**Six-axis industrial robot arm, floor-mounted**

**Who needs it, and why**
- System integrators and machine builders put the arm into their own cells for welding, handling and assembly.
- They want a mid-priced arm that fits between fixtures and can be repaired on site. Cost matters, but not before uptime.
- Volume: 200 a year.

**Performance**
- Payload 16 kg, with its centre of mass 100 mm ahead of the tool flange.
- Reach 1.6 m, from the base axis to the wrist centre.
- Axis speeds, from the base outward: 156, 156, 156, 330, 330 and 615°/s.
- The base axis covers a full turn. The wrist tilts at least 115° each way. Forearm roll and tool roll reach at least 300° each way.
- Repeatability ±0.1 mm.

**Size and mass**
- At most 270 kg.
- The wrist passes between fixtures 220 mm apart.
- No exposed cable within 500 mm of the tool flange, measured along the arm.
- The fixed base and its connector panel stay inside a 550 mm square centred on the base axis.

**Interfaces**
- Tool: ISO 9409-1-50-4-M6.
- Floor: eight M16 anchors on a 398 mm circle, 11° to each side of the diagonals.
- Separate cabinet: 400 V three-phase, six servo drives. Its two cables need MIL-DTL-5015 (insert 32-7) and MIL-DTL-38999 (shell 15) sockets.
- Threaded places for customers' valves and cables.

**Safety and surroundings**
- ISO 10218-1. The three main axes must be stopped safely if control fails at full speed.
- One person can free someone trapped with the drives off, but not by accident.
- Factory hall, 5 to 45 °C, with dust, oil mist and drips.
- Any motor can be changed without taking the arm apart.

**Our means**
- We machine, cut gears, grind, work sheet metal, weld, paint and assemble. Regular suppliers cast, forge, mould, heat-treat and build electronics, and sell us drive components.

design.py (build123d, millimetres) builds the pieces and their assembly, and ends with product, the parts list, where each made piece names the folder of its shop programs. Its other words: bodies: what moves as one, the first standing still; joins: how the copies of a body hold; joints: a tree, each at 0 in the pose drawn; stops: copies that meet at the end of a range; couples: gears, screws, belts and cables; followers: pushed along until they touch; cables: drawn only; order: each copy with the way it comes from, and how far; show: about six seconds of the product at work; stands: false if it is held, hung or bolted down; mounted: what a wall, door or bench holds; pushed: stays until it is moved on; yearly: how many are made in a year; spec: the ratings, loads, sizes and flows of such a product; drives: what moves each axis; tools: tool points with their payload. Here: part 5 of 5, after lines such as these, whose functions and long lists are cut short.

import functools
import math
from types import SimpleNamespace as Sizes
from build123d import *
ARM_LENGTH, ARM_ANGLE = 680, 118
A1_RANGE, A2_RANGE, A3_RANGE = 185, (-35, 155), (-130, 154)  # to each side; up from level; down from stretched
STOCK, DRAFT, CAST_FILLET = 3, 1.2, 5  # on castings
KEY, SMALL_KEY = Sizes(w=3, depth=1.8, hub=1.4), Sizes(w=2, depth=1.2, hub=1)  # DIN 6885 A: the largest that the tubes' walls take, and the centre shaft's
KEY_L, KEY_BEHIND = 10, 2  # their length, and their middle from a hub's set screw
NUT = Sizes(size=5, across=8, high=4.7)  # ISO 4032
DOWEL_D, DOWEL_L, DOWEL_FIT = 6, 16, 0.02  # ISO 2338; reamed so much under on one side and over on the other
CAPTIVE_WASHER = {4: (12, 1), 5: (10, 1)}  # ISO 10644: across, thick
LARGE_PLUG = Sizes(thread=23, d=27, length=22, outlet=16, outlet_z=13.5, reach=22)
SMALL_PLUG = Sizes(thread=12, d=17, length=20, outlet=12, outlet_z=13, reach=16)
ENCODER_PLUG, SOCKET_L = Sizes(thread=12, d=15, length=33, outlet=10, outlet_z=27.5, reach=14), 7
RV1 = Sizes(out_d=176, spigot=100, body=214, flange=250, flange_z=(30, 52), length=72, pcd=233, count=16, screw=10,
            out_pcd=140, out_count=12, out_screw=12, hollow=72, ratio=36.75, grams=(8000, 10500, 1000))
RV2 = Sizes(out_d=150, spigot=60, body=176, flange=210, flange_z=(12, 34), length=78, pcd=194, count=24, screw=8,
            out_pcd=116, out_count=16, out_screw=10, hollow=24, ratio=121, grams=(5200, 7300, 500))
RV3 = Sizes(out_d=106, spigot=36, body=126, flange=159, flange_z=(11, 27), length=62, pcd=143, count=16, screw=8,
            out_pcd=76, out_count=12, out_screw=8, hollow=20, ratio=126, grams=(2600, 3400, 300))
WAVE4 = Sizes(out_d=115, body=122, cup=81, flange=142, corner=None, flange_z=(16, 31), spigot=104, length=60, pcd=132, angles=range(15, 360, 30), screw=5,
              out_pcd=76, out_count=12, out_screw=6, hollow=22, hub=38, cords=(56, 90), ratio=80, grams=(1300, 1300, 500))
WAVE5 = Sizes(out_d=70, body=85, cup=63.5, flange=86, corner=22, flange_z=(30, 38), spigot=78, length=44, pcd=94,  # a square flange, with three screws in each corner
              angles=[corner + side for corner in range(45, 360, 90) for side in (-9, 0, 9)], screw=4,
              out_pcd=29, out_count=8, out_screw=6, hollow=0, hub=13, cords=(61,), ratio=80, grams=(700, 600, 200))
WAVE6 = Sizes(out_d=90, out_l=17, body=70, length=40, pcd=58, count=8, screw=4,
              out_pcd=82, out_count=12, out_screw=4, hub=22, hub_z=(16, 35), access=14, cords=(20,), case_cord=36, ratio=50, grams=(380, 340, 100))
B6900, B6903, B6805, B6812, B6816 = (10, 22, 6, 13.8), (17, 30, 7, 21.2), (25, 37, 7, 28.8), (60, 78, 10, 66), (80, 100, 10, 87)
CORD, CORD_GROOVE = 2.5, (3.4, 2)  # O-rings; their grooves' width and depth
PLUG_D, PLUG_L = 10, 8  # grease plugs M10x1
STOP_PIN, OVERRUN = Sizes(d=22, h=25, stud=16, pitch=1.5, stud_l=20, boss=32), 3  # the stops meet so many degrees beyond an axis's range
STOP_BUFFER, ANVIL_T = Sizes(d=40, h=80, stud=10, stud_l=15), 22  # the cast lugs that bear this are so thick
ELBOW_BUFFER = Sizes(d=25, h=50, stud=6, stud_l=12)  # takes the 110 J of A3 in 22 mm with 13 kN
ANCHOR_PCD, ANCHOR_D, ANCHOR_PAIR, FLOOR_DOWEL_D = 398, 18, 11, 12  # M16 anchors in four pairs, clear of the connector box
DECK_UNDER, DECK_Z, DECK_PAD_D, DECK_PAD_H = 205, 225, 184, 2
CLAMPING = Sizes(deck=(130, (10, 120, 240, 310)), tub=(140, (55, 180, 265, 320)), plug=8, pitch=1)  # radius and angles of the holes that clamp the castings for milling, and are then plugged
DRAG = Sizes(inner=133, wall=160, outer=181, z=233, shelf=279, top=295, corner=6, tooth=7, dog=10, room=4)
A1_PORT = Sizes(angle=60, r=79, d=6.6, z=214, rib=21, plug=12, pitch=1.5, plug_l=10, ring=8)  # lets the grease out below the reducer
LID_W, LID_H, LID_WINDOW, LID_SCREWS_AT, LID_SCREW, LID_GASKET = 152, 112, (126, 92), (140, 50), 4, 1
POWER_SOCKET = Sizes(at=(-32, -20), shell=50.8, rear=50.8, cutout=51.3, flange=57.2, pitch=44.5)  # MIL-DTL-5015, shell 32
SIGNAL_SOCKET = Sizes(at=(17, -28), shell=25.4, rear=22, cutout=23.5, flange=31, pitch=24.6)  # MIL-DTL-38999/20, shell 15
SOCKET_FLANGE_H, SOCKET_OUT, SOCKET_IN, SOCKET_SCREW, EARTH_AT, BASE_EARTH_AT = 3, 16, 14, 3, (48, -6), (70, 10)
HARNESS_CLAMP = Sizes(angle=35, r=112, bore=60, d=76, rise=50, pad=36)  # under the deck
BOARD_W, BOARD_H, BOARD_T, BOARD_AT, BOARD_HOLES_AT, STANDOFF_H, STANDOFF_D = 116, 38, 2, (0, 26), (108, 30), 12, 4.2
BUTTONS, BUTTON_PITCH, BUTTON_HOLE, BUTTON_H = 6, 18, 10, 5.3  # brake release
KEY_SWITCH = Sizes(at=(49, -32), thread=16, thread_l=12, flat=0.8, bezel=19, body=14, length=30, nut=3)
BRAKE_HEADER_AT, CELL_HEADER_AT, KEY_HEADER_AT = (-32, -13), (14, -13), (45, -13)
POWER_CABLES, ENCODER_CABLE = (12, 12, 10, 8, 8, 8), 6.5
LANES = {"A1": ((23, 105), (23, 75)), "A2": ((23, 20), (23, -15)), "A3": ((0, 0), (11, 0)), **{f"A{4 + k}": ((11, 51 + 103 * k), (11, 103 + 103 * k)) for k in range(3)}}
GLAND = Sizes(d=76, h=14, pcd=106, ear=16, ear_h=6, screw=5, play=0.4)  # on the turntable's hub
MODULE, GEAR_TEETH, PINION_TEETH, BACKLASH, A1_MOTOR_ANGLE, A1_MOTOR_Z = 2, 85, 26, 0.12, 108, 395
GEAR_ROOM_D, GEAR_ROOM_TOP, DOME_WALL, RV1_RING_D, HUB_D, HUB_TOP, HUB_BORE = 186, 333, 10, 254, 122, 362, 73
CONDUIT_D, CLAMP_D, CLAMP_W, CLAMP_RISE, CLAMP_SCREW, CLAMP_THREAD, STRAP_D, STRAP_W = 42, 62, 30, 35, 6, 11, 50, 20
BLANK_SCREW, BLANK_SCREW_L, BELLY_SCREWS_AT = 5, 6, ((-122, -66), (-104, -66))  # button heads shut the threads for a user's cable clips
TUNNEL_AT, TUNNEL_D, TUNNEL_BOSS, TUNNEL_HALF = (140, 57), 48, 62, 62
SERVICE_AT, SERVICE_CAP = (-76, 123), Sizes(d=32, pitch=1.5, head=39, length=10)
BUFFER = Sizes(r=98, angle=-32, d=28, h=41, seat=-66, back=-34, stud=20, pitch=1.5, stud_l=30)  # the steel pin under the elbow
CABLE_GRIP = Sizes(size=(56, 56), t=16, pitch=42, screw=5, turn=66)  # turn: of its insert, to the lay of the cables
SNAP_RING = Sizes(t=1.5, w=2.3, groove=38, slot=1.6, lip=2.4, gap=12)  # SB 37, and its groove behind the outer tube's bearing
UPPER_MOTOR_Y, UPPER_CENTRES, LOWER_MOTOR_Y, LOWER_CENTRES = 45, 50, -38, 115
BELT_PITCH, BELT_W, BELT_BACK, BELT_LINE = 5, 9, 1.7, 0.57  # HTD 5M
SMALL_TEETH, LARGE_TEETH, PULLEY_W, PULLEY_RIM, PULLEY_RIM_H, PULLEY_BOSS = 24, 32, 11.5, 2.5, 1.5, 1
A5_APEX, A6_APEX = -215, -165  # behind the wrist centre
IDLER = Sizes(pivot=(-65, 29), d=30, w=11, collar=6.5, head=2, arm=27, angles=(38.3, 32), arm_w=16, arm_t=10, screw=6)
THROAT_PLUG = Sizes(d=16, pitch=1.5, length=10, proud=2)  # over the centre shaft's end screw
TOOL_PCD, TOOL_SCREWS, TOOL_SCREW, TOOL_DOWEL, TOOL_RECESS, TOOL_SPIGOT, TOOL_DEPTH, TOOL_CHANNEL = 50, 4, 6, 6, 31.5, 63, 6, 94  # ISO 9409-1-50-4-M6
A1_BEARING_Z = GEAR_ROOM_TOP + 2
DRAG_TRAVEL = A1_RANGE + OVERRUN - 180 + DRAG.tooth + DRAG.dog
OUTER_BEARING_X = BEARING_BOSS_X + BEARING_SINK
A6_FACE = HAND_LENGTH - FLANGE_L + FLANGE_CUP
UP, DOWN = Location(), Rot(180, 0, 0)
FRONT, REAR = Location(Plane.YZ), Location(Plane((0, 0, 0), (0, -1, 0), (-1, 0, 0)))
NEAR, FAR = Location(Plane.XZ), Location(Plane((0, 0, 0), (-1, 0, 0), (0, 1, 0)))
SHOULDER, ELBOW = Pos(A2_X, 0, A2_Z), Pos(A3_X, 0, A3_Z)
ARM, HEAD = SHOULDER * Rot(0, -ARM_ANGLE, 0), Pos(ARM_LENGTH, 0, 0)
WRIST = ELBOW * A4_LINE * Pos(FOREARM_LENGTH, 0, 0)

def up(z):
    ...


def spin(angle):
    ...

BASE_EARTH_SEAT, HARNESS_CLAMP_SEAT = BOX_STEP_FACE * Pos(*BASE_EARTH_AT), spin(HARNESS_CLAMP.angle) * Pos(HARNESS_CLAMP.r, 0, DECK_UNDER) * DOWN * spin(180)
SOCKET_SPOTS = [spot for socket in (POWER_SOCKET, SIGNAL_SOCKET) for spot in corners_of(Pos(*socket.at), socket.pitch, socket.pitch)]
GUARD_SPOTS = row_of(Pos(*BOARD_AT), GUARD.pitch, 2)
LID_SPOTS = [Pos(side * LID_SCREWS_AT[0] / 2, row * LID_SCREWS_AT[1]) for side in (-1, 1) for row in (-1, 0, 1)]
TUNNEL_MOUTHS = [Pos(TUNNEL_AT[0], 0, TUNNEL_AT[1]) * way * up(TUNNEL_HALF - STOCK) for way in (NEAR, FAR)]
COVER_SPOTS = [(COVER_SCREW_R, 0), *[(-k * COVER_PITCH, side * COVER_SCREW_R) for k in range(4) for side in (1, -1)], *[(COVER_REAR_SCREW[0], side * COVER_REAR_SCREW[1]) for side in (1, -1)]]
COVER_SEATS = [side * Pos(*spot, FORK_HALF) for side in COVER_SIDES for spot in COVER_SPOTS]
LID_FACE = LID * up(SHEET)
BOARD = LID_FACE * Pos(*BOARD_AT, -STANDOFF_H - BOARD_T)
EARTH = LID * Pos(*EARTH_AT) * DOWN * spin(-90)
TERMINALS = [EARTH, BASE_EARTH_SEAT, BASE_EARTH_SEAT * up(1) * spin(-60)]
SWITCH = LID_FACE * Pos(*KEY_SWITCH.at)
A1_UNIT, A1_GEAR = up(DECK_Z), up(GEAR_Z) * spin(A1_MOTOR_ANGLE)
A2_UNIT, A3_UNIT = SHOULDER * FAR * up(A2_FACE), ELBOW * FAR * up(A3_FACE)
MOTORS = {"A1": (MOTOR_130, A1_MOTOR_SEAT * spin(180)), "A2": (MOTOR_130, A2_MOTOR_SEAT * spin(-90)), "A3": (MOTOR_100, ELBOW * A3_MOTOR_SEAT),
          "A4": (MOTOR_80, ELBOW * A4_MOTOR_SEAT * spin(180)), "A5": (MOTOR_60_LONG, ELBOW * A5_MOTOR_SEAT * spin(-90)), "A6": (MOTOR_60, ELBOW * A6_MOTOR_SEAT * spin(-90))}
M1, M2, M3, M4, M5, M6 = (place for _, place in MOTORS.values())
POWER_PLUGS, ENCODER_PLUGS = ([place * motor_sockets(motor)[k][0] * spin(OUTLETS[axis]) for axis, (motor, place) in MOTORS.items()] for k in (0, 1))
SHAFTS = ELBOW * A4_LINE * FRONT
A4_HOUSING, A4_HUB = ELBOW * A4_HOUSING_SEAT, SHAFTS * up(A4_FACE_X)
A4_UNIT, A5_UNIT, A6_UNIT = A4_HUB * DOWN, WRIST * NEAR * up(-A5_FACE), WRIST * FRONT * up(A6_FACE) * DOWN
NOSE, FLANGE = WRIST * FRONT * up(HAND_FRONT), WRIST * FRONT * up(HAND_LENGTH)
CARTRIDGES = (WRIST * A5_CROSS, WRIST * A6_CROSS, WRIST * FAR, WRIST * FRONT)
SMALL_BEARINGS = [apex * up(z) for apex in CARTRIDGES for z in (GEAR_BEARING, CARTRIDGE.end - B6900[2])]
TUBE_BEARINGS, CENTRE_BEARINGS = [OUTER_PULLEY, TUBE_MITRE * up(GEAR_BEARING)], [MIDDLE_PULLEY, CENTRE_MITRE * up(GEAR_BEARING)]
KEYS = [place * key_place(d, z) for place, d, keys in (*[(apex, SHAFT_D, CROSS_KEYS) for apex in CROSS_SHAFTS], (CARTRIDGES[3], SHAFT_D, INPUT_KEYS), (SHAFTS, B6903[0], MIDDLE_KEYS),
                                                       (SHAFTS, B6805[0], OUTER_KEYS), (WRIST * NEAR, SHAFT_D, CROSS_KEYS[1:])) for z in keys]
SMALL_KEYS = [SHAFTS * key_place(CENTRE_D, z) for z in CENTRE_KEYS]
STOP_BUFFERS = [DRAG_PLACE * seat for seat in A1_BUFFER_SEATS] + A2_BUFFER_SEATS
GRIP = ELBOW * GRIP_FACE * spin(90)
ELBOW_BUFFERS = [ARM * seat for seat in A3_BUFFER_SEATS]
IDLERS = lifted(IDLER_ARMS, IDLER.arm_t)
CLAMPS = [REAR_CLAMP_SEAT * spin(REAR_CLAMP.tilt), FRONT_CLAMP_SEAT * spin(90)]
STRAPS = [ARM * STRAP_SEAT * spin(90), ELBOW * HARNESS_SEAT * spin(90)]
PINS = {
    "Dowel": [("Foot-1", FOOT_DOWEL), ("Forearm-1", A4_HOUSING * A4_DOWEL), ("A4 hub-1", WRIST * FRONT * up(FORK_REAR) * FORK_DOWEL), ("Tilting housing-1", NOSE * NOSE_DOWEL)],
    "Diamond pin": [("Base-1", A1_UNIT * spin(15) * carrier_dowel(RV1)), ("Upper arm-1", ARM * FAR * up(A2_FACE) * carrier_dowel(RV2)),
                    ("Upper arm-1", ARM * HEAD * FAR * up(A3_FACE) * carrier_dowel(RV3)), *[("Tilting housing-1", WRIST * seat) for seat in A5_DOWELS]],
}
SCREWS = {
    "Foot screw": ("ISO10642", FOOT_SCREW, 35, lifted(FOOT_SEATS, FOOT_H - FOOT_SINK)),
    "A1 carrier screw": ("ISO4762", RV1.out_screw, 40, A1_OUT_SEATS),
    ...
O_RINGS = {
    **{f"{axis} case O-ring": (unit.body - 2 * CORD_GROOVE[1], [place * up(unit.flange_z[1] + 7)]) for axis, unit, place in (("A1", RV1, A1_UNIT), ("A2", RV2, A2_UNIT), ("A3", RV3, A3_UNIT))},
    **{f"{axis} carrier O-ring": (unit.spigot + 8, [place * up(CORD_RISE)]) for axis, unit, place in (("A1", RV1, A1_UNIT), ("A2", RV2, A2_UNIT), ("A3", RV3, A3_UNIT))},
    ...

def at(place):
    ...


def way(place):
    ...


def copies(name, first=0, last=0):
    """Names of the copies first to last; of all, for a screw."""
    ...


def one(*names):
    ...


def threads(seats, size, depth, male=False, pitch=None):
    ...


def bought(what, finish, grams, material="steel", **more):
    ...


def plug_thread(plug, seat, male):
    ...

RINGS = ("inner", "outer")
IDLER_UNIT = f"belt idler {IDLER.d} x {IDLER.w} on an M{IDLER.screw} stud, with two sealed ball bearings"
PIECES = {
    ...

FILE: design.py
    **{name: bought(f"parallel key DIN 6885 A {key.w} x {key.w} x {KEY_L}", "steel", grams) for name, key, grams in (("Key", KEY, 0.7), ("Small key", SMALL_KEY, 0.3))},
    **{name: bought(f"toothed belt HTD {2 * centres + teeth * BELT_PITCH}-5M-{BELT_W}", "black rubber", round((2 * centres + teeth * BELT_PITCH) / 28), "rubber CR")
       for name, teeth, centres in (("A4 belt", LARGE_TEETH, LOWER_CENTRES), ("Motor belt", SMALL_TEETH, UPPER_CENTRES), ("A5 belt", SMALL_TEETH + 1, -A5_APEX), ("A6 belt", SMALL_TEETH + 1, -A6_APEX))},
    "Idler stud": bought(IDLER_UNIT, "steel", 9, threads=threads([UP], IDLER.screw, IDLER.arm_t - 1, True)),
    "Idler roller": bought(IDLER_UNIT, "steel", 44),
    "Harness gland": bought("split cable entry with rubber insert for 12 cables, as strain relief", "black plastic", 60, "PA6"),
    "Harness clamp": bought(f"cable clamp {HARNESS_CLAMP.bore} with rubber insert, as strain relief", "black plastic", 80, "PA6"),
    "Conduit clamp": bought("conduit clamp NW36", "black plastic", 55, "PA6"),
    "Conduit strap": bought("slim conduit clamp NW36", "black plastic", 25, "PA6"),
    "Cable grip": bought("split cable clamp with rubber insert for 8 cables, as strain relief", "black plastic", 45, "PA6"),
    "Tunnel grommet": bought(f"slit grommet for conduit NW36 in a hole of {TUNNEL_D}", "black rubber", 14, "rubber NBR"),
    **{name: bought(f"stop pin {pin.d} x {pin.h}, solid steel, with M{pin.stud}x{pin.pitch} stud, class 10.9", "dark grey paint", grams, threads=threads([UP], pin.stud, pin.stud_l, True, pin.pitch))
       for name, pin, grams in (("Buffer", BUFFER, 260), ("Stop pin", STOP_PIN, 95))},
    "Service cap": bought(f"blanking plug M{SERVICE_CAP.d}x{SERVICE_CAP.pitch}", "black plastic", 6, "PA6", threads=threads([UP], SERVICE_CAP.d, SERVICE_CAP.length, True, SERVICE_CAP.pitch)),
    "Key switch": bought(f"key switch M{KEY_SWITCH.thread}x1, two positions that stay, key free only when off, one make contact, 30 V 3 A", "chrome", 28, "zinc", threads=threads([UP], KEY_SWITCH.thread, KEY_SWITCH.thread_l, True, 1)),
    "Switch nut": bought(f"panel nut M{KEY_SWITCH.thread}x1", "zinc steel", 3, threads=threads([DOWN], KEY_SWITCH.thread, KEY_SWITCH.nut, pitch=1)),
    "Button cap": bought("button cap for a 10 mm hole", "black rubber", 1, "silicone"),
    "Standoff": {"bought": f"STANDOFF M3x{STANDOFF_H}"},
    "Power socket": bought("keyed panel socket MIL-DTL-5015, insert 32-7, 500 V: 7 contacts of size 12, 23 A, and 28 of size 16, 13 A", "blackened steel", 160, "zinc"),
    "Signal socket": bought("keyed panel socket MIL-DTL-38999, shell 15, 37 poles, 5 A", "blackened steel", 60, "zinc"),
    **{name: bought(f"keyed right-angle plug M{plug.thread}, {rating}", "black plastic", grams, "zinc", threads=[plug_thread(plug, UP, False)])
       for name, plug, rating, grams in (("Large power plug", LARGE_PLUG, "6 poles, 630 V 28 A", 90), ("Small power plug", SMALL_PLUG, "6 poles, 630 V 8 A", 35), ("Encoder plug", ENCODER_PLUG, "8 poles, 30 V 2 A", 25))},
    "Socket nut": {"bought": f"CLINCH M{SOCKET_SCREW}"},
    "Lid nut": {"bought": f"CLINCH M{LID_SCREW}"},
    "Earth nut": {"bought": f"ISO4032 M{NUT.size}"},
    "Dowel": {"bought": f"ISO2338 {DOWEL_D}x{DOWEL_L}"},
    "Diamond pin": bought(f"diamond locating pin {DOWEL_D} x {DOWEL_L}, hardened and ground, shank m6, head g6", "steel", 3),
    "Snap ring": bought(f"snap ring for bores SB {B6805[1]}, flat wire {SNAP_RING.w} x {SNAP_RING.t}", "blackened steel", 3, "spring steel", flexible=True),
    "Earth terminal": bought("ring terminal M5, 4 mm2", "tin", 2, "copper"),
    **{name: {"bought": f"{standard} M{size}x{length}", "finish": "blackened steel"} for name, (standard, size, length, _) in SCREWS.items()},
    **{name: bought(f"socket cap screw with captive washer, M{size} x {length + CAPTIVE_WASHER[size][1]}", "blackened steel", grams, threads=threads([UP], size, length, True))
       for name, grams in (("Plate screw", 5), ("End screw", 2)) for _, size, length, _ in [SCREWS[name]]},
    **{name: bought(f"screw plug DIN 906 M{d}x{pitch}", "zinc steel", grams, threads=threads([UP], d, length, True, pitch))
       for name, d, pitch, length, grams in (("Grease plug", PLUG_D, 1, PLUG_L, 4), ("Drain plug", A1_PORT.plug, A1_PORT.pitch, A1_PORT.plug_l, 7),
                                             ("Clamping hole plug", CLAMPING.plug, CLAMPING.pitch, PLUG_L, 2), ("Throat plug", THROAT_PLUG.d, THROAT_PLUG.pitch, THROAT_PLUG.length, 12))},
    "Blanking screw": {"bought": f"ISO7380 M{BLANK_SCREW}x{BLANK_SCREW_L}", "finish": "zinc steel"},
    **{name: {"bought": f"ORING {bore_d}x{CORD}", "material": "rubber NBR"} for name, (bore_d, _) in O_RINGS.items()},
}


def motor_case(name, k=1):
    return [f"{name} {part}-{k}" for part in ("stator", "brake", "encoder")]


def short_shaft(k):
    """The turning parts of the k-th cartridge."""
    own = [f"Cross shaft-{k}", f"Shaft pulley-{k}", f"Pulley set screw-{k}"] if k < 4 else [*one("A6 input shaft", "A6 wave generator"), "End screw-2"]
    return [*own, f"Mitre gear-{k}", f"Mitre set screw-{k}", *copies("Key", 2 * k - 1, 2 * k), *copies("Shaft bearing inner", 2 * k - 1, 2 * k)]


BODIES = {
    "base": one("Base"),
    "drag block": ["Drag block-1", *copies("Stop buffer", 1, 2)],
    "turntable": [*one("Turntable", "Rim ring", "A1 reducer case", "A1 case O-ring", "Gear bearing outer", "A1 seal", "A2 reducer case", "A2 case O-ring", "Pinion bearing outer", "Harness gland"),
                  *copies("Gland screw"), *copies("Clamping hole plug", 5, 8), *copies("Stop buffer", 3, 4),
                  *motor_case("Main motor", 1), *motor_case("Main motor", 2), *copies("Main motor O-ring", 1, 2), *copies("Main motor screw", 1, 8), *copies("A1 case screw"), *copies("A2 case screw"),
                  *copies("Rim screw"), *copies("Conduit clamp", 1, 2), *copies("Clamp screw", 1, 2), *copies("Grease plug", 1, 3), *copies("Large power plug", 1, 2), *copies("Encoder plug", 1, 2)],
    "A1 input": [*one("A1 reducer input", "Centre gear", "Gear bearing inner"), *copies("Centre gear screw")],
    "A1 rotor": one("Main motor rotor", "Pinion", "Pinion set screw", "Pinion bearing inner"),
    "upper arm": [*one("Upper arm", "A2 reducer carrier", "A2 carrier O-ring", "A3 reducer carrier", "A3 carrier O-ring", "Shoulder ring", "Elbow ring", "Conduit strap"),
                  *copies("A2 carrier screw"), *copies("A3 carrier screw"), "Clamp screw-3", *copies("Grease plug", 4, 5), *copies("Diamond pin", 2, 3), *copies("Elbow buffer", 1, 2)],
    "A2 rotor": ["Main motor rotor-2", "A2 reducer input-1"],
    "forearm": [*one("Forearm", "A3 reducer case", "A3 case O-ring", "A3 motor O-ring", "Buffer", "Service cap", "Belt cover", "Lower motor plate", "A4 belt", "Outer tube bearing outer", "Snap ring",
                     "A4 housing", "A4 reducer case"), *copies("Upper motor plate", 1, 2), *[part for axis in "3456" for part in motor_case(f"A{axis} motor")], *copies("Motor belt", 1, 2), *copies("A3 case screw"),
                *copies("Main motor screw", 9, 12), *copies("Plate screw"), *copies("A4 motor screw"), *copies("Small motor screw"), *copies("Belt cover screw"), *copies("A4 case screw"), "Grease plug-6",
                "Conduit strap-2", "Clamp screw-4", *one("Stop pin", "Cable grip"), *copies("Grip screw"), *copies("Tunnel grommet", 1, 2), *copies("Blanking screw", 1, 4),
                "Dowel-2", "Large power plug-3", *copies("Small power plug", 1, 3), *copies("Encoder plug", 3, 6)],
    "A3 rotor": one("A3 motor rotor", "A3 reducer input"),
    **{f"A{4 + k} rotor": [*one(f"A{4 + k} motor rotor", f"A{4 + k} motor pulley"), f"Motor set screw-{k + 1}"] for k in range(3)},
    "outer tube": [*one("Outer tube", "Outer pulley", "Tube set screw", "Outer tube bearing inner", "Middle tube bearing outer", "A4 wave generator"), *copies("Key", 11, 12)],
    "fork": [*one("Fork", "A4 hub", "A4 reducer output", "A5 reducer case", "A5 belt", "A6 belt", "Trunnion bearing outer", "Throat plug"), "Middle tube bearing outer-2", *copies("Cartridge", 1, 2),
             *one("Tube seal", "Fork O-ring", "A4 inner O-ring", "A4 outer O-ring"), *copies("Shaft seal", 1, 2), *copies("Cartridge O-ring", 1, 2),
             *copies("Shaft bearing outer", 1, 4), "Centre shaft bearing outer-2", *copies("Wrist cover", 1, 2), *copies("Cover gasket", 1, 2), *copies("A4 output screw"), *copies("Ring screw"),
             *copies("Cartridge screw", 1, 8), *copies("A5 case screw"), *copies("Cover screw"), *copies("Idler arm", 1, 2), *copies("Idler stud", 1, 2), *copies("Idler screw"), *copies("Grease plug", 7, 8), "Dowel-3"],
    "A5 idler": ["Idler roller-1"],
    "A6 idler": ["Idler roller-2"],
    "middle tube": [*one("Middle tube", "Middle pulley", "Tube mitre gear", "Steady bearing outer", "Centre shaft bearing outer", "Centre seal"), *copies("Tube set screw", 2, 3), *copies("Key", 9, 10),
                    *copies("Middle tube bearing inner", 1, 2)],
    "centre shaft": [*one("Centre shaft", "Centre pulley", "Centre mitre gear", "End screw", "Steady bearing inner"), "Pulley set screw-5", "Mitre set screw-5", *copies("Small key", 1, 2),
                     *copies("Centre shaft bearing inner", 1, 2)],
    "A5 cross shaft": short_shaft(1),
    "A6 cross shaft": short_shaft(2),
    "A5 input": ["A5 wave generator-1", "Shaft pulley-4", "Pulley set screw-4", "Key-13"],
    "hand": [*one("Tilting housing", "A5 reducer output", "Trunnion", "Trunnion bearing inner", "Wrist nose", "A6 reducer case"), "Cartridge-3", *copies("Shaft bearing outer", 5, 8),
             *one("A6 seal", "A5 output O-ring", "A6 case O-ring"), *copies("Shaft seal", 3, 4), *copies("Cartridge O-ring", 3, 4), "Blanking screw-5",
             *copies("A5 output screw"), *copies("Trunnion screw"), *copies("Cartridge screw", 9, 12), *copies("Nose screw"), *copies("A6 case screw"), *copies("Grease plug", 9, 10), "Dowel-4", *copies("Diamond pin", 4, 5)],
    "trunnion shaft": short_shaft(3),
    "A6 input": short_shaft(4),
    "flange": [*one("Tool flange", "A6 reducer output", "A6 output O-ring"), *copies("Flange screw")],
}


def hinge(name, on, moves, place, **more):
    return {"name": name, "type": "hinge", "on": on, "moves": moves, "at": at(place), "axis": way(place), **more}


JOINTS = [
    hinge("A1", "base", "turntable", A1_UNIT * up(RV1.length / 2), range=[-A1_RANGE, A1_RANGE]),
    hinge("drag block", "base", "drag block", up(DRAG.z), range=[-DRAG_TRAVEL, DRAG_TRAVEL]),
    hinge("A2", "turntable", "upper arm", A2_UNIT * up(RV2.length / 3), range=[ARM_ANGLE - end for end in A2_RANGE[::-1]]),
    hinge("A3", "upper arm", "forearm", A3_UNIT * up(RV3.length / 3), range=[end - ARM_ANGLE for end in A3_RANGE]),
    hinge("A4", "forearm", "fork", A4_HUB * up(-10), range=[-350, 350]),
    hinge("A5", "fork", "hand", WRIST * FAR, range=[-130, 130]),
    hinge("A6", "hand", "flange", WRIST * FRONT * up(A6_FACE - 10), range=[-350, 350]),
    *[hinge(name, on, name, place) for name, on, place in (
        ("A1 input", "turntable", up(A1_BEARING_Z)), ("A1 rotor", "turntable", M1), ("A2 rotor", "turntable", M2), ("A3 rotor", "forearm", M3),
        ("A4 rotor", "forearm", M4), ("A5 rotor", "forearm", M5), ("A6 rotor", "forearm", M6), ("outer tube", "forearm", SHAFTS * up(OUTER_BEARING_X) * DOWN),
        ("middle tube", "fork", TUBE_BEARINGS[1]), ("centre shaft", "fork", CENTRE_BEARINGS[1]), ("A5 cross shaft", "fork", SMALL_BEARINGS[0]), ("A6 cross shaft", "fork", SMALL_BEARINGS[2]),
        ("A5 input", "fork", A5_UNIT * up(WAVE5.length)), ("trunnion shaft", "hand", SMALL_BEARINGS[4]), ("A6 input", "hand", SMALL_BEARINGS[6]),
        *[(f"{axis} idler", "fork", place * up(IDLER.collar + IDLER.w / 2)) for axis, place in zip(("A5", "A6"), IDLERS)])],
]


def couple(follows, drive, follower, driver, **more):
    return {"follows": follows, "drive": drive, "between": [follower, driver], **more}


COUPLES = [
    couple("A1 input", "A1", "A1 reducer input-1", "A1 reducer carrier-1", ratio=-RV1.ratio, unit=True),
    couple("A1 rotor", "A1 input", "Pinion-1", "Centre gear-1", ratio=-GEAR_TEETH / PINION_TEETH),
    couple("A2 rotor", "A2", "A2 reducer input-1", "A2 reducer carrier-1", ratio=RV2.ratio, unit=True),
    couple("A3 rotor", "A3", "A3 reducer input-1", "A3 reducer carrier-1", ratio=-RV3.ratio, unit=True),
    couple("outer tube", "A4", "A4 wave generator-1", "A4 reducer output-1", ratio=WAVE4.ratio, unit=True),
    couple("A4 rotor", "outer tube", "A4 motor pulley-1", "Outer pulley-1", belt="A4 belt-1"),
    couple("A5 input", "A5", "A5 wave generator-1", "A5 reducer output-1", ratio=WAVE5.ratio, unit=True),
    couple("A5 cross shaft", "A5 input", "Shaft pulley-1", "Shaft pulley-4", belt="A5 belt-1"),
    couple("middle tube", "A5 cross shaft", "Tube mitre gear-1", "Mitre gear-1", ratio=-1),
    couple("A5 rotor", "middle tube", "A5 motor pulley-1", "Middle pulley-1", belt="Motor belt-1"),
    couple("A6 input", "A6", "A6 wave generator-1", "A6 reducer output-1", ratio=-WAVE6.ratio, unit=True),
    couple("trunnion shaft", "A6 input", "Mitre gear-3", "Mitre gear-4", ratio=-1),
    couple("A6 cross shaft", "trunnion shaft", "Shaft pulley-2", "Shaft pulley-3", belt="A6 belt-1"),
    couple("centre shaft", "A6 cross shaft", "Centre mitre gear-1", "Mitre gear-2", ratio=-1),
    couple("A6 rotor", "centre shaft", "A6 motor pulley-1", "Centre pulley-1", belt="Motor belt-2"),
    couple("A5 idler", "A5 input", "Idler roller-1", "Shaft pulley-4", belt="A5 belt-1", crossed=True),
    couple("A6 idler", "A6 cross shaft", "Idler roller-2", "Shaft pulley-2", belt="A6 belt-1", crossed=True),
]

SHORT_SHAFTS, SLEEVES = [*copies("Cross shaft", 1, 3), "A6 input shaft-1"], ["Cartridge-1", "Cartridge-2", "Trunnion-1", "Cartridge-3"]
SOCKET_NUTS, LID_NUTS = copies("Socket nut", 1, len(SOCKET_SPOTS + GUARD_SPOTS)), copies("Lid nut", 1, len(LID_SPOTS))
# Only one ring of a bearing is pressed, and always by its own face. The other slides in: it floats, or sets in a retaining compound that lets go under a puller.
PRESSED = [
    *[(f"Shaft bearing outer-{2 * k + end}", sleeve) for k, sleeve in enumerate(SLEEVES) for end in (1, 2)],
    ("Centre shaft bearing outer-1", "Middle pulley-1"), ("Centre shaft bearing outer-2", "Fork-1"), ("Middle tube bearing outer-1", "Outer pulley-1"), ("Middle tube bearing outer-2", "A4 hub-1"),
    ("Outer tube bearing outer-1", "Forearm-1"), ("Gear bearing inner-1", "Centre gear-1"), ("Pinion bearing inner-1", "Pinion-1"), ("Trunnion bearing inner-1", "Trunnion-1"), ("A1 seal-1", "Turntable-1"),
    *zip(copies("Shaft seal", 1, 4), SLEEVES), ("Tube seal-1", "A4 hub-1"), ("Centre seal-1", "Middle tube-1"), ("A6 seal-1", "Wrist nose-1"),
    *[(name, "Forearm-1") for name in copies("Tunnel grommet", 1, 2)],
    *[(name, "Connector lid-1") for name in copies("Standoff", 1, 4) + SOCKET_NUTS], *[(name, "Connector box-1") for name in LID_NUTS],
    *[(f"{name}-{k}", host) for name, pins in PINS.items() for k, (host, _) in enumerate(pins, 1)],
]
BONDED = [
    *[(f"Shaft bearing inner-{2 * k + end}", name) for k, name in enumerate(SHORT_SHAFTS) for end in (1, 2)],
    ("Outer tube bearing inner-1", "Outer tube-1"), ("Middle tube bearing inner-2", "Middle tube-1"), ("Steady bearing inner-1", "Centre shaft-1"),
    ("Gear bearing outer-1", "Turntable-1"), ("Trunnion bearing outer-1", "Fork-1"),
]


def put(names, place=None, travel=60):
    """A step that comes in down the place's z."""
    return {"put": [names] if isinstance(names, str) else names, **({"from": way(place), "travel": travel} if place is not None else {})}


def fasten(name, first=0, last=0, travel=0):
    _, _, length, seats = SCREWS[name]
    return put(copies(name, first, last), seats[max(first - 1, 0)], travel or length + 10)


def group(name, *steps):
    return {"group": name, "steps": list(steps)}


def bearing(name, k=1):
    return [f"{name} bearing {ring}-{k}" for ring in RINGS]


def whole_motor(name, k=1):
    return put([*motor_case(name, k), f"{name} rotor-{k}"])


def cycloid(axis, place):
    return put(one(*[f"{axis} reducer {part}" for part in ("case", "carrier", "input")])), put(f"{axis} case O-ring-1", place, 60), put(f"{axis} carrier O-ring-1", place * DOWN, 10)


def wave(axis):
    return one(f"{axis} reducer case", f"{axis} reducer output", f"{axis} wave generator")


def key_in(k, name="Key", places=KEYS):
    return put(f"{name}-{k}", places[k - 1], 8)


def cartridge_steps(k):
    out, inward = CARTRIDGES[k - 1], CARTRIDGES[k - 1] * DOWN
    return (put(SLEEVES[k - 1]), put(f"Cartridge O-ring-{k}", inward, 35), put(f"Shaft seal-{k}", inward, 18),
            put(bearing("Shaft", 2 * k - 1), inward, 10), put(bearing("Shaft", 2 * k), out, 10), put(SHORT_SHAFTS[k - 1], out, 70),
            key_in(2 * k - 1), put(f"Mitre gear-{k}", inward, 20), fasten("Mitre set screw", k), key_in(2 * k))


def wrist_motor(k, place, plate, screws_in):
    """It gets its pulley and its plate on the bench."""
    axis = f"A{k + 3}"
    return group(f"{axis} motor", whole_motor(f"{axis} motor"), put(f"{axis} motor pulley-1", place * DOWN, 40), fasten("Motor set screw", k), put(plate, place * DOWN, 70), screws_in)


def buffer_in(k):
    return put(f"Stop buffer-{k}", STOP_BUFFERS[k - 1], STOP_BUFFER.h + STOP_BUFFER.stud_l)


def elbow_buffer_in(k):
    """From its place: out of its thread, and off the arm's inner face."""
    return {"put": [f"Elbow buffer-{k}"], "path": [at(Location(Plane(ELBOW_BUFFERS[k - 1]).z_dir * (ELBOW_BUFFER.stud_l + STOCK))), [0, 2 * ELBOW_BUFFER.h, 0]]}


def pin(name, k):
    return put(f"{name}-{k}", PINS[name][k - 1][1], 12)


def idler_path(place):
    """From its place: off the belt's back, and out of the pocket."""
    return [at(Location(Plane(place).y_dir * 1.5)), at(Location(Plane(place).z_dir * 35))]


def wound(*names):
    """A belt is led over its two pulleys while its motor plate or idler is slack."""
    return [{"put": [name], "in_place": "wound"} for name in names]


ORDER = [
    # Base and A1
    put("Foot-1"), pin("Dowel", 1), put("Base-1", UP, 20), fasten("Foot screw"), pin("Diamond pin", 1), fasten("Drain plug"), fasten("Clamping hole plug", 1, 4),
    group("drag block", put("Drag block-1"), buffer_in(1), buffer_in(2)), put("@drag block", UP, 90),
    group("centre gear", put("Centre gear-1"), put(bearing("Gear"), UP, 15)),
    group("A1 reducer", *cycloid("A1", UP), put("Port O-ring-1", DOWN, 10), put("@centre gear", UP, 10), fasten("Centre gear screw", travel=50)),
    group("turntable", put("Turntable-1"), put("A1 seal-1", DOWN, 90), fasten("Clamping hole plug", 5, 8),
          put("@A1 reducer", DOWN, 80), fasten("A1 case screw"), put("Rim ring-1", DOWN, 90), fasten("Rim screw"), fasten("Grease plug", 1, 2)),
    put("@turntable", UP, 100), fasten("A1 carrier screw"),
    group("sleeve", put("Cable sleeve-1"), put("Sleeve O-ring-1", UP, 160)), put("@sleeve", DOWN, 360), fasten("Sleeve screw"),
    {"put": ["Harness gland-1"], "path": [[0, 0, 100], [-30, 0, 0], [0, 0, 160]]}, fasten("Gland screw"),
    {"put": ["Harness clamp-1"], "path": [[0, 0, -30], at(spin(HARNESS_CLAMP.angle) * Pos(-HARNESS_CLAMP.r / 2, 0)), [0, 0, -DECK_UNDER]]}, fasten("Clamp screw", 5, travel=220),
    group("pinion", put("Pinion-1"), put(bearing("Pinion"), UP, 60)),
    group("A1 motor", whole_motor("Main motor", 1), put("Main motor O-ring-1", DOWN, 60), put("@pinion", DOWN, 60), fasten("Pinion set screw")),
    put("@A1 motor", UP, 100), fasten("Main motor screw", 1, 4),
    put("Conduit clamp-1", CLAMPS[0], 20), fasten("Clamp screw", 1, travel=80), put("Conduit clamp-2", UP, 20), fasten("Clamp screw", 2, travel=80),
    # A2 and the upper arm
    group("A2 reducer", *cycloid("A2", FAR)), put("@A2 reducer", NEAR, 150), fasten("A2 case screw"),
    group("A2 motor", whole_motor("Main motor", 2), put("Main motor O-ring-2", NEAR, 60)), put("@A2 motor", FAR, 60), fasten("Main motor screw", 5, 8), fasten("Grease plug", 3),
    buffer_in(3), buffer_in(4), group("upper arm", put("Upper arm-1"), pin("Diamond pin", 2), pin("Diamond pin", 3), fasten("Grease plug", 5), elbow_buffer_in(1), elbow_buffer_in(2)),
    put("@upper arm", NEAR, 20), put("Shoulder ring-1", NEAR, 120), fasten("A2 carrier screw"), fasten("Grease plug", 4),
    # Forearm: A3, A4 and the three concentric shafts
    group("A3 reducer", *cycloid("A3", FAR)), group("A3 motor", whole_motor("A3 motor"), put("A3 motor O-ring-1", NEAR, 50)),
    group("outer tube", put("Outer tube-1"), key_in(12)), group("centre shaft", put("Centre shaft-1"), put(bearing("Steady"), REAR, 360)),
    group("outer pulley", put("Outer pulley-1"), put(bearing("Middle tube", 1), REAR, 10)), group("middle pulley", put("Middle pulley-1"), put(bearing("Centre shaft", 1), REAR, 10)),
    group("inner shafts", put("Middle tube-1"), put("@centre shaft", REAR, 700), put("@outer pulley", REAR, 70), key_in(9), put("@middle pulley", REAR, 40), fasten("Tube set screw", 2),
          key_in(1, "Small key", SMALL_KEYS), put("Centre pulley-1", REAR, 20), fasten("Pulley set screw", 5)),
    wrist_motor(1, M4, "Lower motor plate-1", fasten("A4 motor screw")), wrist_motor(2, M5, "Upper motor plate-1", fasten("Small motor screw", 1, 4)),
    wrist_motor(3, M6, "Upper motor plate-2", fasten("Small motor screw", 5, 8)),
    group("forearm", put("Forearm-1"), put("@A3 reducer", NEAR, 130), fasten("A3 case screw"), put("@A3 motor", FAR, 90), fasten("Main motor screw", 9, 12), fasten("Grease plug", 6),
          put("Buffer-1", NEAR, 30), put("Stop pin-1", NEAR, 14), *[fasten("Blanking screw", k, k + 1) for k in (1, 3)],
          put("Tunnel grommet-1", NEAR, 45), put("Tunnel grommet-2", FAR, 45), put("Conduit strap-2", FAR, 10), fasten("Clamp screw", 4, travel=80), put("Cable grip-1", FAR, 10), fasten("Grip screw"),
          put(bearing("Outer tube"), REAR, 75), put("Snap ring-1", REAR, 70), put("@outer tube", FRONT, 450), key_in(11), pin("Dowel", 2), put("A4 housing-1", FRONT, 12), put(wave("A4"), FRONT, 90), fasten("A4 case screw"),
          put(one("A4 inner O-ring", "A4 outer O-ring"), FRONT, 10), put("A4 hub-1", FRONT, 35), fasten("A4 output screw", travel=70), pin("Dowel", 3), put("Fork O-ring-1", FRONT, 30),
          put("Tube seal-1", FRONT, 20), put(bearing("Middle tube", 2), FRONT, 10), put("@inner shafts", REAR, 720), fasten("Tube set screw", 1, travel=70), put("Centre seal-1", FRONT, 115),
          key_in(10), put("Tube mitre gear-1", FRONT, 130), fasten("Tube set screw", 3), key_in(2, "Small key", SMALL_KEYS), put("Centre mitre gear-1", FRONT, 30), fasten("Mitre set screw", 5),
          *[step for k, name in enumerate(("A4 belt-1", "Motor belt-1", "Motor belt-2")) for step in (put(f"@A{4 + k} motor", REAR, 70), *wound(name), fasten("Plate screw", 4 * k + 1, 4 * k + 4))],
          put("Belt cover-1", FAR, 10), fasten("Belt cover screw"), put("Service cap-1", NEAR, 12)),
    put("@forearm", FAR, 20), put("Elbow ring-1", NEAR, 80), fasten("A3 carrier screw"), put("Conduit strap-1", NEAR, 70), fasten("Clamp screw", 3, travel=80),

    # Wrist
    group("fork", put("Fork-1"), put(bearing("Centre shaft", 2), REAR, 150), fasten("Grease plug", 7), fasten("Grease plug", 8)),
    put("@fork", FRONT, 160), fasten("Ring screw"), fasten("End screw", 1, travel=30), fasten("Throat plug"),
    group("A6 input", *cartridge_steps(4)),
    group("A6 reducer", put("Wrist nose-1"), put("A6 seal-1", FRONT, 40), put("A6 case O-ring-1", FRONT, 35), put(wave("A6"), FRONT, 35), fasten("A6 case screw")),
    group("A5 reducer", put(wave("A5")), put("A5 output O-ring-1", FAR, 10), key_in(13), put("Shaft pulley-4", NEAR, 20), fasten("Pulley set screw", 4)),
    *[group(name, *cartridge_steps(k), put(f"Shaft pulley-{k}", CARTRIDGES[k - 1], 20), fasten("Pulley set screw", k), *more)
      for k, name, more in ((1, "A5 cartridge", ()), (2, "A6 cartridge", ()), (3, "trunnion", (put(bearing("Trunnion"), NEAR, 60),)))],
    put("@A5 cartridge", NEAR, 75), fasten("Cartridge screw", 1, 4), put("@A6 cartridge", FAR, 75), fasten("Cartridge screw", 5, 8),
    group("hand", put("Tilting housing-1"), pin("Diamond pin", 4), pin("Diamond pin", 5), fasten("Grease plug", 9), fasten("Grease plug", 10), fasten("Blanking screw", 5)),
    put("@hand", FRONT, 120), put("@A5 reducer", NEAR, 50), fasten("A5 case screw"), fasten("A5 output screw", travel=135), put("@trunnion", FAR, 75), fasten("Trunnion screw"),
    put("@A6 input", FRONT, 90), fasten("Cartridge screw", 9, 12), pin("Dowel", 4), put("@A6 reducer", FRONT, 45), fasten("Nose screw"),
    fasten("End screw", 2, travel=30), put("A6 output O-ring-1", FRONT, 10), put("Tool flange-1", FRONT, 20), fasten("Flange screw"),
    *wound("A5 belt-1", "A6 belt-1"),
    *[step for k, place in enumerate(IDLERS, 1) for step in (group(f"idler {k}", put(f"Idler arm-{k}"), put([f"Idler stud-{k}", f"Idler roller-{k}"], place, 12)),
                                                             {"put": [f"@idler {k}"], "path": idler_path(place)}, fasten("Idler screw", k))],
    put("Cover gasket-1", NEAR, 20), put("Wrist cover-1", NEAR, 20), fasten("Cover screw", 1, len(COVER_SPOTS)),
    put("Cover gasket-2", FAR, 20), put("Wrist cover-2", FAR, 20), fasten("Cover screw", len(COVER_SPOTS) + 1, len(COVER_SEATS)),
    # Plugs and connector box
    *[put(name, place, 12) for names, places in ((copies("Large power plug", 1, 3) + copies("Small power plug", 1, 3), POWER_PLUGS), (copies("Encoder plug", 1, 6), ENCODER_PLUGS)) for name, place in zip(names, places)],
    group("lid", put("Connector lid-1"), put(copies("Standoff", 1, 4), REAR, 15), put(SOCKET_NUTS, FRONT, 5), put(copies("Button cap", 1, BUTTONS), REAR, 10), put(one("Power socket", "Signal socket"), REAR, 20),
          fasten("Socket screw"), put("Button guard-1", REAR, 10), fasten("Guard screw"), put("Key switch-1", REAR, 35), put("Switch nut-1", FRONT, 35),
          put("Service board-1", FRONT, 10), fasten("Board screw"), fasten("Earth screw"), put("Earth terminal-1", FRONT, 15), put("Earth nut-1", FRONT, 15)),
    put("Earth terminal-2", REAR, 10), put("Earth terminal-3", REAR, 10), fasten("Base earth screw"), group("box", put("Connector box-1"), put(LID_NUTS, FRONT, 55)),
    put("@box", REAR, 20), fasten("Box screw", 1, 2), fasten("Box screw", 3, 4), put("Lid gasket-1", REAR, 10), put("@lid", REAR, 40), fasten("Lid screw"),
]


def through(body, frame, *points):
    """Cable points (x, y, z, and the way on) given in a link's frame."""
    return [(body, (frame * Pos(*p[:3])).position, ((frame * Pos(*p[3:])).position - frame.position).normalized()) for p in points]


def in_clamp(body, clamp, width, sense, rise=CLAMP_RISE):
    return through(body, clamp, *[(0, end * sense * width / 2, rise, 0, sense, 0) for end in (-1, 1)])


def beside(route, radius, angle):
    """A lane at a steady distance from the route, which starts in the mouth of the cable sleeve; the angle counts there, from x."""
    side, before, lane = Vector(1, 0, 0).rotate(Axis.Z, angle), Vector(0, 0, 1), []
    for body, point, heading in route:
        side, before = side - (before + heading) * (side.dot(heading) / (1 + before.dot(heading))), heading
        lane.append((body, point + side * radius, heading))
    return lane


def cable(d, route, finish="black rubber"):
    return {"d": d, "finish": finish, "through": [[body, [round(v, 1) for v in point], [round(v, 3) for v in heading]] for body, point, heading in route]}


def behind(socket, y=0.0, z=0.0, sense=1):
    """The back of a socket in the lid."""
    return through("base", Pos((LID_FACE * Pos(*socket.at, -SOCKET_IN)).position), (0, y, z, sense, 0, 0))


def motor_cable(axis, encoder):
    k, body = list(MOTORS).index(axis), "turntable" if axis in ("A1", "A2") else "forearm"
    place, plug, socket = (ENCODER_PLUGS[k], ENCODER_PLUG, SIGNAL_SOCKET) if encoder else (POWER_PLUGS[k], MOTORS[axis][0].plug, POWER_SOCKET)
    spread, lane = Vector(0, socket.shell / 4, 0).rotate(Axis.X, 60 * k), LANES[axis][encoder]
    return cable(ENCODER_CABLE if encoder else POWER_CABLES[k], [*behind(socket, spread.Y, spread.Z), *beside(LOOP[::-1], *lane)[:0:-1], *beside(BRANCHES[axis], *lane),
                                                                 *through(body, place, *[(plug.reach + x, 0, plug.outlet_z, -1, 0, 0) for x in (10, 0)])])


# The harness: down from the sockets in a bight, which sheds drips and lets the lid come out 150; through its clamp and once round the drum, so that 750 mm of it take A1's twist;
# up through A1 and its gland; in the conduit round the turntable and up the arm; over the elbow in a loop of 440, which clears the arm at both ends of A3;
# and through the tunnel to the forearm's far side
LOOP = [*through("base", UP, (-114, -20, 72, 0.85, -0.15, -0.5), (-52, 4, 40, 0.6, 0.75, -0.25), (-34, 102, 55, -0.1, 0.75, 0.65), (7, 139, 131, 0.8, -0.1, 0.55)),
        *in_clamp("base", HARNESS_CLAMP_SEAT, CLAMP_W, -1, HARNESS_CLAMP.rise),
        *through("base", UP, (131, -12, 144, 0.2, -0.9, -0.4), (68, -121, 85, -0.85, -0.5, -0.2), (-63, -120, 91, -0.7, 0.65, 0.3), (-82, -56, 111, 0.25, 0.95, 0.15),
                 (-35, -6, 135, 0.85, 0.25, 0.5), (0, 0, DECK_UNDER - 10, 0, 0, 1))]
RISER = [LOOP[-1], *through("turntable", UP, *[(0, 0, z, 0, 0, 1) for z in (HUB_TOP, HUB_TOP + GLAND.h)])]
CONDUIT = [
    *through("turntable", UP, (-106, -6, 440, -0.6, -0.2, 0.75), (-144, -52, 486, -0.5, -0.85, 0), (-171, -104, 440, 0.05, -0.55, -0.85)),
    *in_clamp("turntable", CLAMPS[0], CLAMP_W, -1),
    *through("turntable", UP, (-85, -172, 372, 1, 0, -0.2)),
    *in_clamp("turntable", CLAMPS[1], CLAMP_W, -1),
    *through("turntable", UP, (160, -168, 358, 1, -0.25, 0.12), (252, -190, 460, 0.05, 0, 1)),
    *through("upper arm", ARM, (10, -180, -16, 1, 0.2, 0.25), (130, -146, 0, 1, 0.05, 0), (370, -156, 0, 1, 0, 0), (590, -152, 0, 1, -0.03, 0)),
    *in_clamp("upper arm", STRAPS[0], STRAP_W, -1),
    *through("upper arm", ELBOW, (-10, -192, 72, 0.25, -0.6, 0.75)),
    *through("forearm", ELBOW, (86, -237, 122, 1, 0.05, -0.1), (166, -161, 86, 0.05, 1, -0.15)),
    *[point for mouth, sense in zip(TUNNEL_MOUTHS, (-1, 1)) for point in through("forearm", ELBOW * mouth, (0, 0, 0, 0, 0, sense))],
    *through("forearm", ELBOW, (104, 120, 80, -0.8, 0.3, 0.5)),
    *in_clamp("forearm", STRAPS[1], STRAP_W, -1),
]
TRUNK = [*RISER, *through("turntable", UP, (-50, 0, 422, -1, 0, 0.1)), *CONDUIT, *in_clamp("forearm", GRIP, CABLE_GRIP.t, -1)]
BRANCHES = {
    "A1": [*RISER, *through("turntable", UP, (-14, 0, 428, -0.6, -0.05, 1), (-85, -8, 472, -1, 0.25, 0.1), (-150, 80, 480, -0.2, 1, 0.1), (-144, 200, 562, 0.1, 0, 1))],
    "A2": [*RISER, *through("turntable", UP, (8, 10, 426, 0.3, 0.45, 1), (36, 90, 472, 0.1, 1, 0), (62, 230, 450, 0.35, 1, -0.25), (122, 304, 424, 1, 0.4, 0))],
    "A3": [*TRUNK, *through("forearm", ELBOW, (-78, 140, 104, -1, 1, -0.1), (-102, 205, 62, 0, 0.5, -1))],
    "A4": [*TRUNK, *through("forearm", ELBOW, (-130, 108, 60, -1, -0.1, -0.8), (-240, 100, 4, -1, 0, -0.1))],
    "A5": [*TRUNK, *through("forearm", ELBOW, (-140, 110, 100, -1, -0.05, -0.1), (-250, 100, 86, -1, -0.3, -0.1), (-296, 40, 78, 0, -1, 0))],
    "A6": [*TRUNK, *through("forearm", ELBOW, (-130, 126, 100, -1, 0.1, -0.1), (-205, 134, 88, -1, 0, -0.15))],
}
CABLES = [
    cable(CONDUIT_D, CONDUIT),
    *[motor_cable(axis, encoder) for axis in MOTORS for encoder in (False, True)],
    *[cable(d, [*through("base", BOARD, (x, y, 0, 0, 0, -1), (x, y, -8, 0, 0, -1), (x, y - 18, -26, 0, -1, 0), (x, y - 36, -8, 0, 0, 1)), *behind(socket, 0, -5, -1)])
      for d, (x, y), socket in ((5, BRAKE_HEADER_AT, POWER_SOCKET), (3, CELL_HEADER_AT, SIGNAL_SOCKET))],
    cable(4, [*through("base", BOARD * Pos(*KEY_HEADER_AT), (0, 0, 0, 0, 0, -1), (0, 0, -12, 0, 0, -1), (2, -24, -36, 0, -1, 0)), *through("base", SWITCH, (0, 0, -KEY_SWITCH.length, 0, 0, 1))]),
    cable(3.5, [*through("base", TERMINALS[2], (0, -18, 2.5, 0, -1, 0)),
                *through("base", UP, (-180, -32, 118, 0.8, 0, 0.6), (-140, -48, 144, 1, 0, 0.1), (-118, -24, 142, 0, 1, -0.2), (-136, -7, 135, -1, -0.1, -0.2)),
                *through("base", EARTH, (0, -34, 18.5, 0, 0, -1), (0, -18, 2.5, 0, 1, 0))], "#9bb52a plastic"),
    cable(3.5, [*through("base", BASE_EARTH_SEAT, (0, -18, 2.5, 0, -1, 0)),
                *through("base", UP, (-194, -52, 76, 0.6, 0.7, -0.2), (-144, -42, 116, 0.9, 0.3, 0.4), (-112, 10, 124, 0, 1, 0), (-150, 50, 116, -1, 0.2, -0.2)),
                *behind(POWER_SOCKET, 19, 11, -1)], "#9bb52a plastic"),
]

product = {
    "name": "Six-axis industrial robot arm",
    "yearly": 200,
    "pieces": PIECES,
    "bodies": BODIES,
    "joins": [*[[a, b, "press"] for a, b in PRESSED], *[[name, "Connector lid-1", "snap"] for name in copies("Button cap", 1, BUTTONS)], ["Snap ring-1", "Forearm-1", "snap"], *[[a, b, "glue"] for a, b in BONDED]],
    "joints": JOINTS,
    "followers": [{"joint": "drag block", "between": ["Drag block-1", "Turntable-1"], "pushed": True}],
    "stops": [{"joint": "drag block", "at": side * DRAG_TRAVEL, "between": [f"Stop buffer-{k}", "Base-1"]} for k, side in ((1, -1), (2, 1))],
    "couples": COUPLES,
    "drives": [
        {"joint": "A1", "by": ["Main motor stator-1", "Main motor rotor-1"], "rated": 900, "peak": 2200, "speed": 156, "brake": True},
        {"joint": "A2", "by": ["Main motor stator-2", "Main motor rotor-2"], "rated": 1000, "peak": 2500, "speed": 156, "brake": True},
        {"joint": "A3", "by": one("A3 motor stator", "A3 motor rotor"), "rated": 400, "peak": 1000, "speed": 156, "brake": True},
        {"joint": "A4", "by": one("A4 motor stator", "A4 motor rotor"), "rated": 60, "peak": 150, "speed": 330, "brake": True},
        {"joint": "A5", "by": one("A5 motor stator", "A5 motor rotor"), "rated": 60, "peak": 150, "speed": 330, "brake": True, "with": "A4"},
        {"joint": "A6", "by": one("A6 motor stator", "A6 motor rotor"), "rated": 30, "peak": 70, "speed": 615, "brake": True, "with": "A5"},  # its motor turns with A4 too
    ],
    "tools": [{"on": "Tool flange-1", "at": at(FLANGE * up(100)), "payload_kg": 16}],
    # The controller's cabinet is left out; its two cables plug into the lid. Rails, all from the cabinet:
    #   3 x 400 V, 8 kVA: six servo drives, which give A1 and A2 6.5 A (peak 19), A3 3.4 A (10), A4 1.8 A (5.4), A5 1.4 A (4.2) and A6 1 A (3);
    #     power socket (A1, A2 and earth on its seven 23 A contacts; the other phases, the brakes and the board on 26 of its 13 A ones),
    #     then each motor's power cable (A1, A2: 4 x 1.5 mm2; A3: 4 x 1; A4 to A6: 4 x 0.75), with the earth core, to its power plug.
    #   24 V, 2.5 A: six brake outputs, through a pair in the same power cables; a 26 V suppressor across each coil lets its brake close fast.
    #     The service board's buttons release one brake each, to free someone with the drives off; they are dead unless the key switch is turned, which stays so. A 1.2 Ah battery in the cabinet backs their feed.
    #   5 V, 0.6 A: six encoders, each with its RS-485 pair and its thermal protector's pair to its drive; signal socket, encoder cable, encoder plug.
    #   3.6 V, 0.1 mA, from the 2.6 Ah lithium AA cell on the service board: keeps the encoders' turn counts for three years, through the signal socket.
    #   Earth, 4 mm2: from the power socket to a screw in the base, and on to the stud in the lid; the motors' earth cores bond turntable and forearm.
    # The stop buttons on cabinet and pendant open two channels, which cut the drives' torque and the six brake outputs. The arm has no fan.
    "cables": CABLES,
    "order": ORDER,
    "show": [{"move": {"A1": -35, "A2": 78, "A3": -28, "A5": 40}, "seconds": 1.3}, {"move": {"A2": 45, "A3": -35, "A5": 80, "A6": 90}, "seconds": 0.9},
             {"move": {"A1": 70, "A4": 90, "A5": -55, "A6": -120}, "seconds": 1.4}, {"move": {"A2": 80, "A3": -40, "A4": 0, "A5": 50}, "seconds": 1.1},
             {"move": {"A1": 0, "A2": 0, "A3": 0, "A5": 0, "A6": 0}, "seconds": 1.3}],
    "stands": False,
    "mounted": ["Foot-1"],
    "spec": {"grams": 217000, "volts": 400, "watts": 8000, "mates": [["Tool flange-1", f"PCD {TOOL_PCD}"], ["Foot-1", f"PCD {ANCHOR_PCD}"]]},
}
